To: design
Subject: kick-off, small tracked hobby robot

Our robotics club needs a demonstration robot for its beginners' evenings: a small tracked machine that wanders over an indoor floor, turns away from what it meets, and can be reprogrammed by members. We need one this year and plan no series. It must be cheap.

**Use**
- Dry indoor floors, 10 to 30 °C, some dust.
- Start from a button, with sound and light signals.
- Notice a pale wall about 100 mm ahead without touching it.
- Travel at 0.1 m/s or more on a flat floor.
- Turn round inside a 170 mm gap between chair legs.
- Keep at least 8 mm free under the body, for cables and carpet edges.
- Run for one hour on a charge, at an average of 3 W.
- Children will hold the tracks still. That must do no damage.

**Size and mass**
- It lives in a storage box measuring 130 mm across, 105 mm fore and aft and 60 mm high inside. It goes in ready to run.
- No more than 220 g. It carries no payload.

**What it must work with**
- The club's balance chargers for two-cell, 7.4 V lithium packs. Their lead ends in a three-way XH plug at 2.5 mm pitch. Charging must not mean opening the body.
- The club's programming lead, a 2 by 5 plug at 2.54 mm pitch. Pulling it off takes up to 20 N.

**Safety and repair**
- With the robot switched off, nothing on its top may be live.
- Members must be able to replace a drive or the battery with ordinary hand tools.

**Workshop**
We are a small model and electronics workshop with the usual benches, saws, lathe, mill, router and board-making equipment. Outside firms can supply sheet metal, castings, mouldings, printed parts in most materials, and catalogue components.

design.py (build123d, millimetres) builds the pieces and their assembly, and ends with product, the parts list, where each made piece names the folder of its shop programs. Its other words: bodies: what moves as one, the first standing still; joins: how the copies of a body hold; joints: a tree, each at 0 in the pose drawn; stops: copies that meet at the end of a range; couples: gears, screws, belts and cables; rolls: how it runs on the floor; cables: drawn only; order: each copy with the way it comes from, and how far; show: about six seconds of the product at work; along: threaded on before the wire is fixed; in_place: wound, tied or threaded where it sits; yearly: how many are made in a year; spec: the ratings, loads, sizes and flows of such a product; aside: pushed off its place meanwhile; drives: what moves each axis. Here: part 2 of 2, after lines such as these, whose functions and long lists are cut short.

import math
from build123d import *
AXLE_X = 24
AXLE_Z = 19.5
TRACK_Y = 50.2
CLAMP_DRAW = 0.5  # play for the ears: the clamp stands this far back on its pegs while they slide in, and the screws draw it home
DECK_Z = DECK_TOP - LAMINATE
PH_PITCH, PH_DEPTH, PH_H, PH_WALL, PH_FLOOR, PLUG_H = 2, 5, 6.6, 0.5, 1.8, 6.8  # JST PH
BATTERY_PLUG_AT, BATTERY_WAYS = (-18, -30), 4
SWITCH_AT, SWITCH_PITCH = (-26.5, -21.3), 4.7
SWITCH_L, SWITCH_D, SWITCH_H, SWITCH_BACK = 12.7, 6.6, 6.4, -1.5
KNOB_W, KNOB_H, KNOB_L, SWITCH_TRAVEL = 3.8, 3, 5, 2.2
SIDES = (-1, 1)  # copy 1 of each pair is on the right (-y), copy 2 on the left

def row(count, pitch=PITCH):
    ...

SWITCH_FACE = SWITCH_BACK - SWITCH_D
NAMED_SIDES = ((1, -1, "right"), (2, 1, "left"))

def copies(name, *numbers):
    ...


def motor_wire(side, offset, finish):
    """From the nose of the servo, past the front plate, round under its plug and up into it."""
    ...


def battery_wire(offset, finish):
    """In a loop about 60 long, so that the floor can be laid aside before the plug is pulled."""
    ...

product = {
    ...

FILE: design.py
    "joins": [
        # Soft solder fillets along the inside corners of the hull.
        *[[wall, panel, "solder"] for wall in copies("Side wall", 1, 2) for panel in ("Front plate-1", "Rear wall-1")],
        *[[block, "Front plate-1", "solder"] for block in copies("Screw block", 1, 2)],
        *[[block, "Rear wall-1", "solder"] for block in copies("Screw block", 3, 4)],
        # The deck's blocks are held to the walls by plain screws and soldered where they lie, so they fit the hull as it is; the deck screws go in once they are cold.
        *[[block, "Main board-1", "solder"] for block in copies("Screw block", 5, 6, 7)],
        *[[part, "Main board-1", "solder"] for part in ("Controller socket-1", "Sensor socket-1", "Battery socket-1", "Charge socket-1", "Main switch-1")],
        *[[f"{part}-{n}", "Main board-1", "solder"] for part in ("Transistor", "Head lamp", "Tail lamp", "Motor socket") for n in (1, 2)],
        *[[part, "Sensor board-1", "solder"] for part in ("Sensor header-1", "Infrared receiver-1", *copies("Infrared emitter", 1, 2))],
        # Sprung contacts grip these pins, and they pull apart by hand
        ["Controller leads-1", "Controller socket-1", "press"],
        ["Sensor header-1", "Sensor socket-1", "press"],
        ["Battery plug-1", "Battery socket-1", "press"],
        *[[f"Motor plug-{n}", f"Motor socket-{n}", "press"] for n in (1, 2)],
        # Epoxy; pegs and tenons locate these pieces and take the shear.
        *[[f"Drive sprocket-{n}", f"Horn-{n}", "glue"] for n in (1, 2)],
        *[[stop, "Floor plate-1", "glue"] for stop in copies("Battery stop", 1, 2)],
        # The strap closes by its hooks and loops
        ["Battery strap-1", "Battery-1", "tie"],
        ["Battery strap-1", "Floor plate-1", "tie"],
    ],
    "joints": [
        *[{"name": f"{name} {wheel}", "type": "hinge", "on": "hull", "moves": f"{name} {wheel}", "at": [x, side * TRACK_Y, AXLE_Z], "axis": [0, 1, 0]}
          for _, side, name in NAMED_SIDES for wheel, x in (("drive", AXLE_X), ("idler", -AXLE_X))],
        {"name": "main switch", "type": "slide", "on": "hull", "moves": "knob", "at": [SWITCH_AT[0] + SWITCH_FACE + 2, SWITCH_AT[1], DECK_Z - SWITCH_H / 2],
         "axis": [0, -1, 0], "range": [0, SWITCH_TRAVEL]},
    ],
    "stops": [{"joint": "main switch", "at": at, "between": ["Switch knob-1", "Main switch-1"]} for at in (0, SWITCH_TRAVEL)],
    "couples": [{"follows": f"{name} idler", "drive": f"{name} drive", "between": [f"Idler sprocket-{n}", f"Drive sprocket-{n}"], "belt": f"Track-{n}"} for n, _, name in NAMED_SIDES],
    "drives": [{"joint": f"{name} drive", "by": [f"Servo case-{n}", f"Servo output-{n}"], "rated": 0.05, "peak": 0.15, "speed": 540} for n, _, name in NAMED_SIDES],
    "rolls": {"along": [1, 0, 0], "wheels": [[f"{name} {wheel}", f"{wheel.title()} sprocket-{n}"] for n, _, name in NAMED_SIDES for wheel in ("drive", "idler")]},
    # Rails: VM, 7.0 V and 1.3 A at most, from the battery through plug J2, the 1.5 A resettable fuse F1 beside it, the main switch and a Schottky diode;
    #   VB for the bridge, from VM through F2, which holds 0.5 A: running takes 0.35 A, and two jammed tracks 0.8 to 1 A;
    #   5 V and 0.15 A from VM by an LM1117, for the controller, lamps, buzzer and sensor board. With the switch off, nothing on top of the deck is live.
    # Right motor: L293D outputs 1 and 2, plug J3, one pair. Left motor: outputs 3 and 4, plug J4, one pair. 0.6 A each at stall; wires AWG 26.
    # Battery thermistor: plug J2, to an analogue input. Emitters and receiver: header J5. Buttons: three inputs of the controller.
    # A divider brings VM to the controller, and a shunt the bridge's current. Its program (not part of this design) must keep the motors at 6 V or less,
    #   brake before it reverses, and stop at a jam or a flat battery.
    # The main switch cuts the drives; there are no brakes, encoders or fans.
    # Charging, switched off and at 0.45 A: a 2S balance charger's XH lead goes into socket J6 in the rear wall (minus, cell tap through F3, plus through F1).
    "cables": [
        *[motor_wire(side, offset, finish) for side in SIDES for offset, finish in zip(row(2, PH_PITCH), ("red plastic", "brown plastic"))],
        *[battery_wire(offset, finish) for offset, finish in zip(row(BATTERY_WAYS, PH_PITCH), ("red plastic", "blue plastic", "yellow plastic", "black plastic"))],
    ],
    "order": [
        # The hull is built upside down on the deck, which is its jig.
        {"put": ["Main board-1"]},
        {"put": ["Controller socket-1", "Sensor socket-1", *copies("Transistor", 1, 2), *copies("Head lamp", 1, 2), *copies("Tail lamp", 1, 2)], "from": [0, 0, 1], "travel": 20},
        {"put": [*copies("Motor socket", 1, 2), "Battery socket-1", "Charge socket-1"], "from": [0, 0, -1], "travel": 15},
        {"put": ["Main switch-1", "Switch knob-1"], "from": [0, 0, -1], "travel": 15},
        {"put": copies("Side wall", 1, 2), "from": [0, 0, -1], "travel": 15},
        {"group": "rear", "steps": [{"put": ["Rear wall-1"]}, {"put": copies("Screw block", 3, 4), "from": [1, 0, 0], "travel": 15}]},
        {"put": ["@rear"], "from": [-1, 0, 0], "travel": 20},
        {"group": "front", "steps": [{"put": ["Front plate-1"]}, {"put": copies("Screw block", 1, 2), "from": [-1, 0, 0], "travel": 15}]},
        {"put": ["@front"], "from": [1, 0, 0], "travel": 20},
        {"put": copies("Screw block", 5, 6, 7), "from": [0, 0, -1], "travel": 25},
        *[{"put": [f"Deck screw, thread lock-{n}"], "from": way, "travel": 12} for n, way in enumerate(([0, -1, 0], [0, 1, 0], [-1, 0, 0]), 1)],
        *[step for n, side, _ in NAMED_SIDES for step in (
            {"put": [f"Servo clamp-{n}"], "path": [[0, -2 * side, 0], [0, 0, -25]]},
            {"put": [f"Servo case-{n}", f"Servo output-{n}"], "from": [0, 0, -1], "travel": 25, "aside": {f"Servo clamp-{n}": [0, -CLAMP_DRAW * side, 0]}},
            {"put": copies("Servo screw", 2 * n - 1, 2 * n), "from": [0, side, 0], "travel": 15},
            {"put": [f"Horn-{n}"], "from": [0, side, 0], "travel": 10},
            {"put": [f"Horn screw-{n}"], "from": [0, side, 0], "travel": 12},
            {"put": [f"Drive sprocket-{n}"], "from": [0, side, 0], "travel": 20},
            {"group": f"idler {n}", "steps": [
                {"put": [f"Idler bolt-{n}"]},
                {"put": [f"Idler sprocket-{n}"], "from": [0, -side, 0], "travel": 30},
                {"put": [f"Washer-{2 * n - 1}"], "from": [0, -side, 0], "travel": 12}]},
            {"put": [f"@idler {n}"], "from": [0, side, 0], "travel": 25},
            {"put": [f"Washer-{2 * n}"], "path": [[0, -8 * side, 0], [0, 0, -20]]},
            {"put": [f"Idler nut-{n}"], "path": [[0, -8 * side, 0], [0, 0, -20]]})],
        {"put": [*copies("Motor plug", 1, 2), "Battery plug-1"], "from": [0, 0, -1], "travel": 25},
        {"group": "floor", "steps": [
            {"put": ["Floor plate-1"]},
            {"put": copies("Battery stop", 1, 2), "from": [0, 0, 1], "travel": 10},
            {"put": ["Battery-1"], "from": [0, 0, 1], "travel": 20},
            {"put": ["Battery strap-1"], "in_place": "tied"}]},
        {"put": ["@floor"], "from": [0, 0, -1], "travel": 30},
        {"put": copies("Floor screw, thread lock", 1, 2, 3, 4), "from": [0, 0, -1], "travel": 12},
        {"put": ["Controller-1", "Controller leads-1"], "from": [0, 0, 1], "travel": 15},
        {"group": "sensor", "steps": [
            {"put": ["Sensor board-1"]},
            {"put": ["Sensor header-1"], "from": [-1, 0, 0], "travel": 10},
            {"put": [*copies("Infrared emitter", 1, 2), "Infrared receiver-1"], "from": [1, 0, 0], "travel": 12}]},
        {"put": ["@sensor"], "from": [0, 0, 1], "travel": 20},
        # The tracks are stretched over the sprockets by hand
        {"put": copies("Track", 1, 2), "in_place": "wound"},
    ],
    "show": [
        {"light": True, "seconds": 0.5},
        {"move": {"roll": 240}, "seconds": 2.2},
        {"move": {"roll": 80}, "seconds": 1.5},
        {"move": {"roll": 240}, "seconds": 1.5},
    ],
    "spec": {"grams": 170, "size": [92, 115, 54], "volts": 7.4, "watts": 3, "run_hours": 1},
}
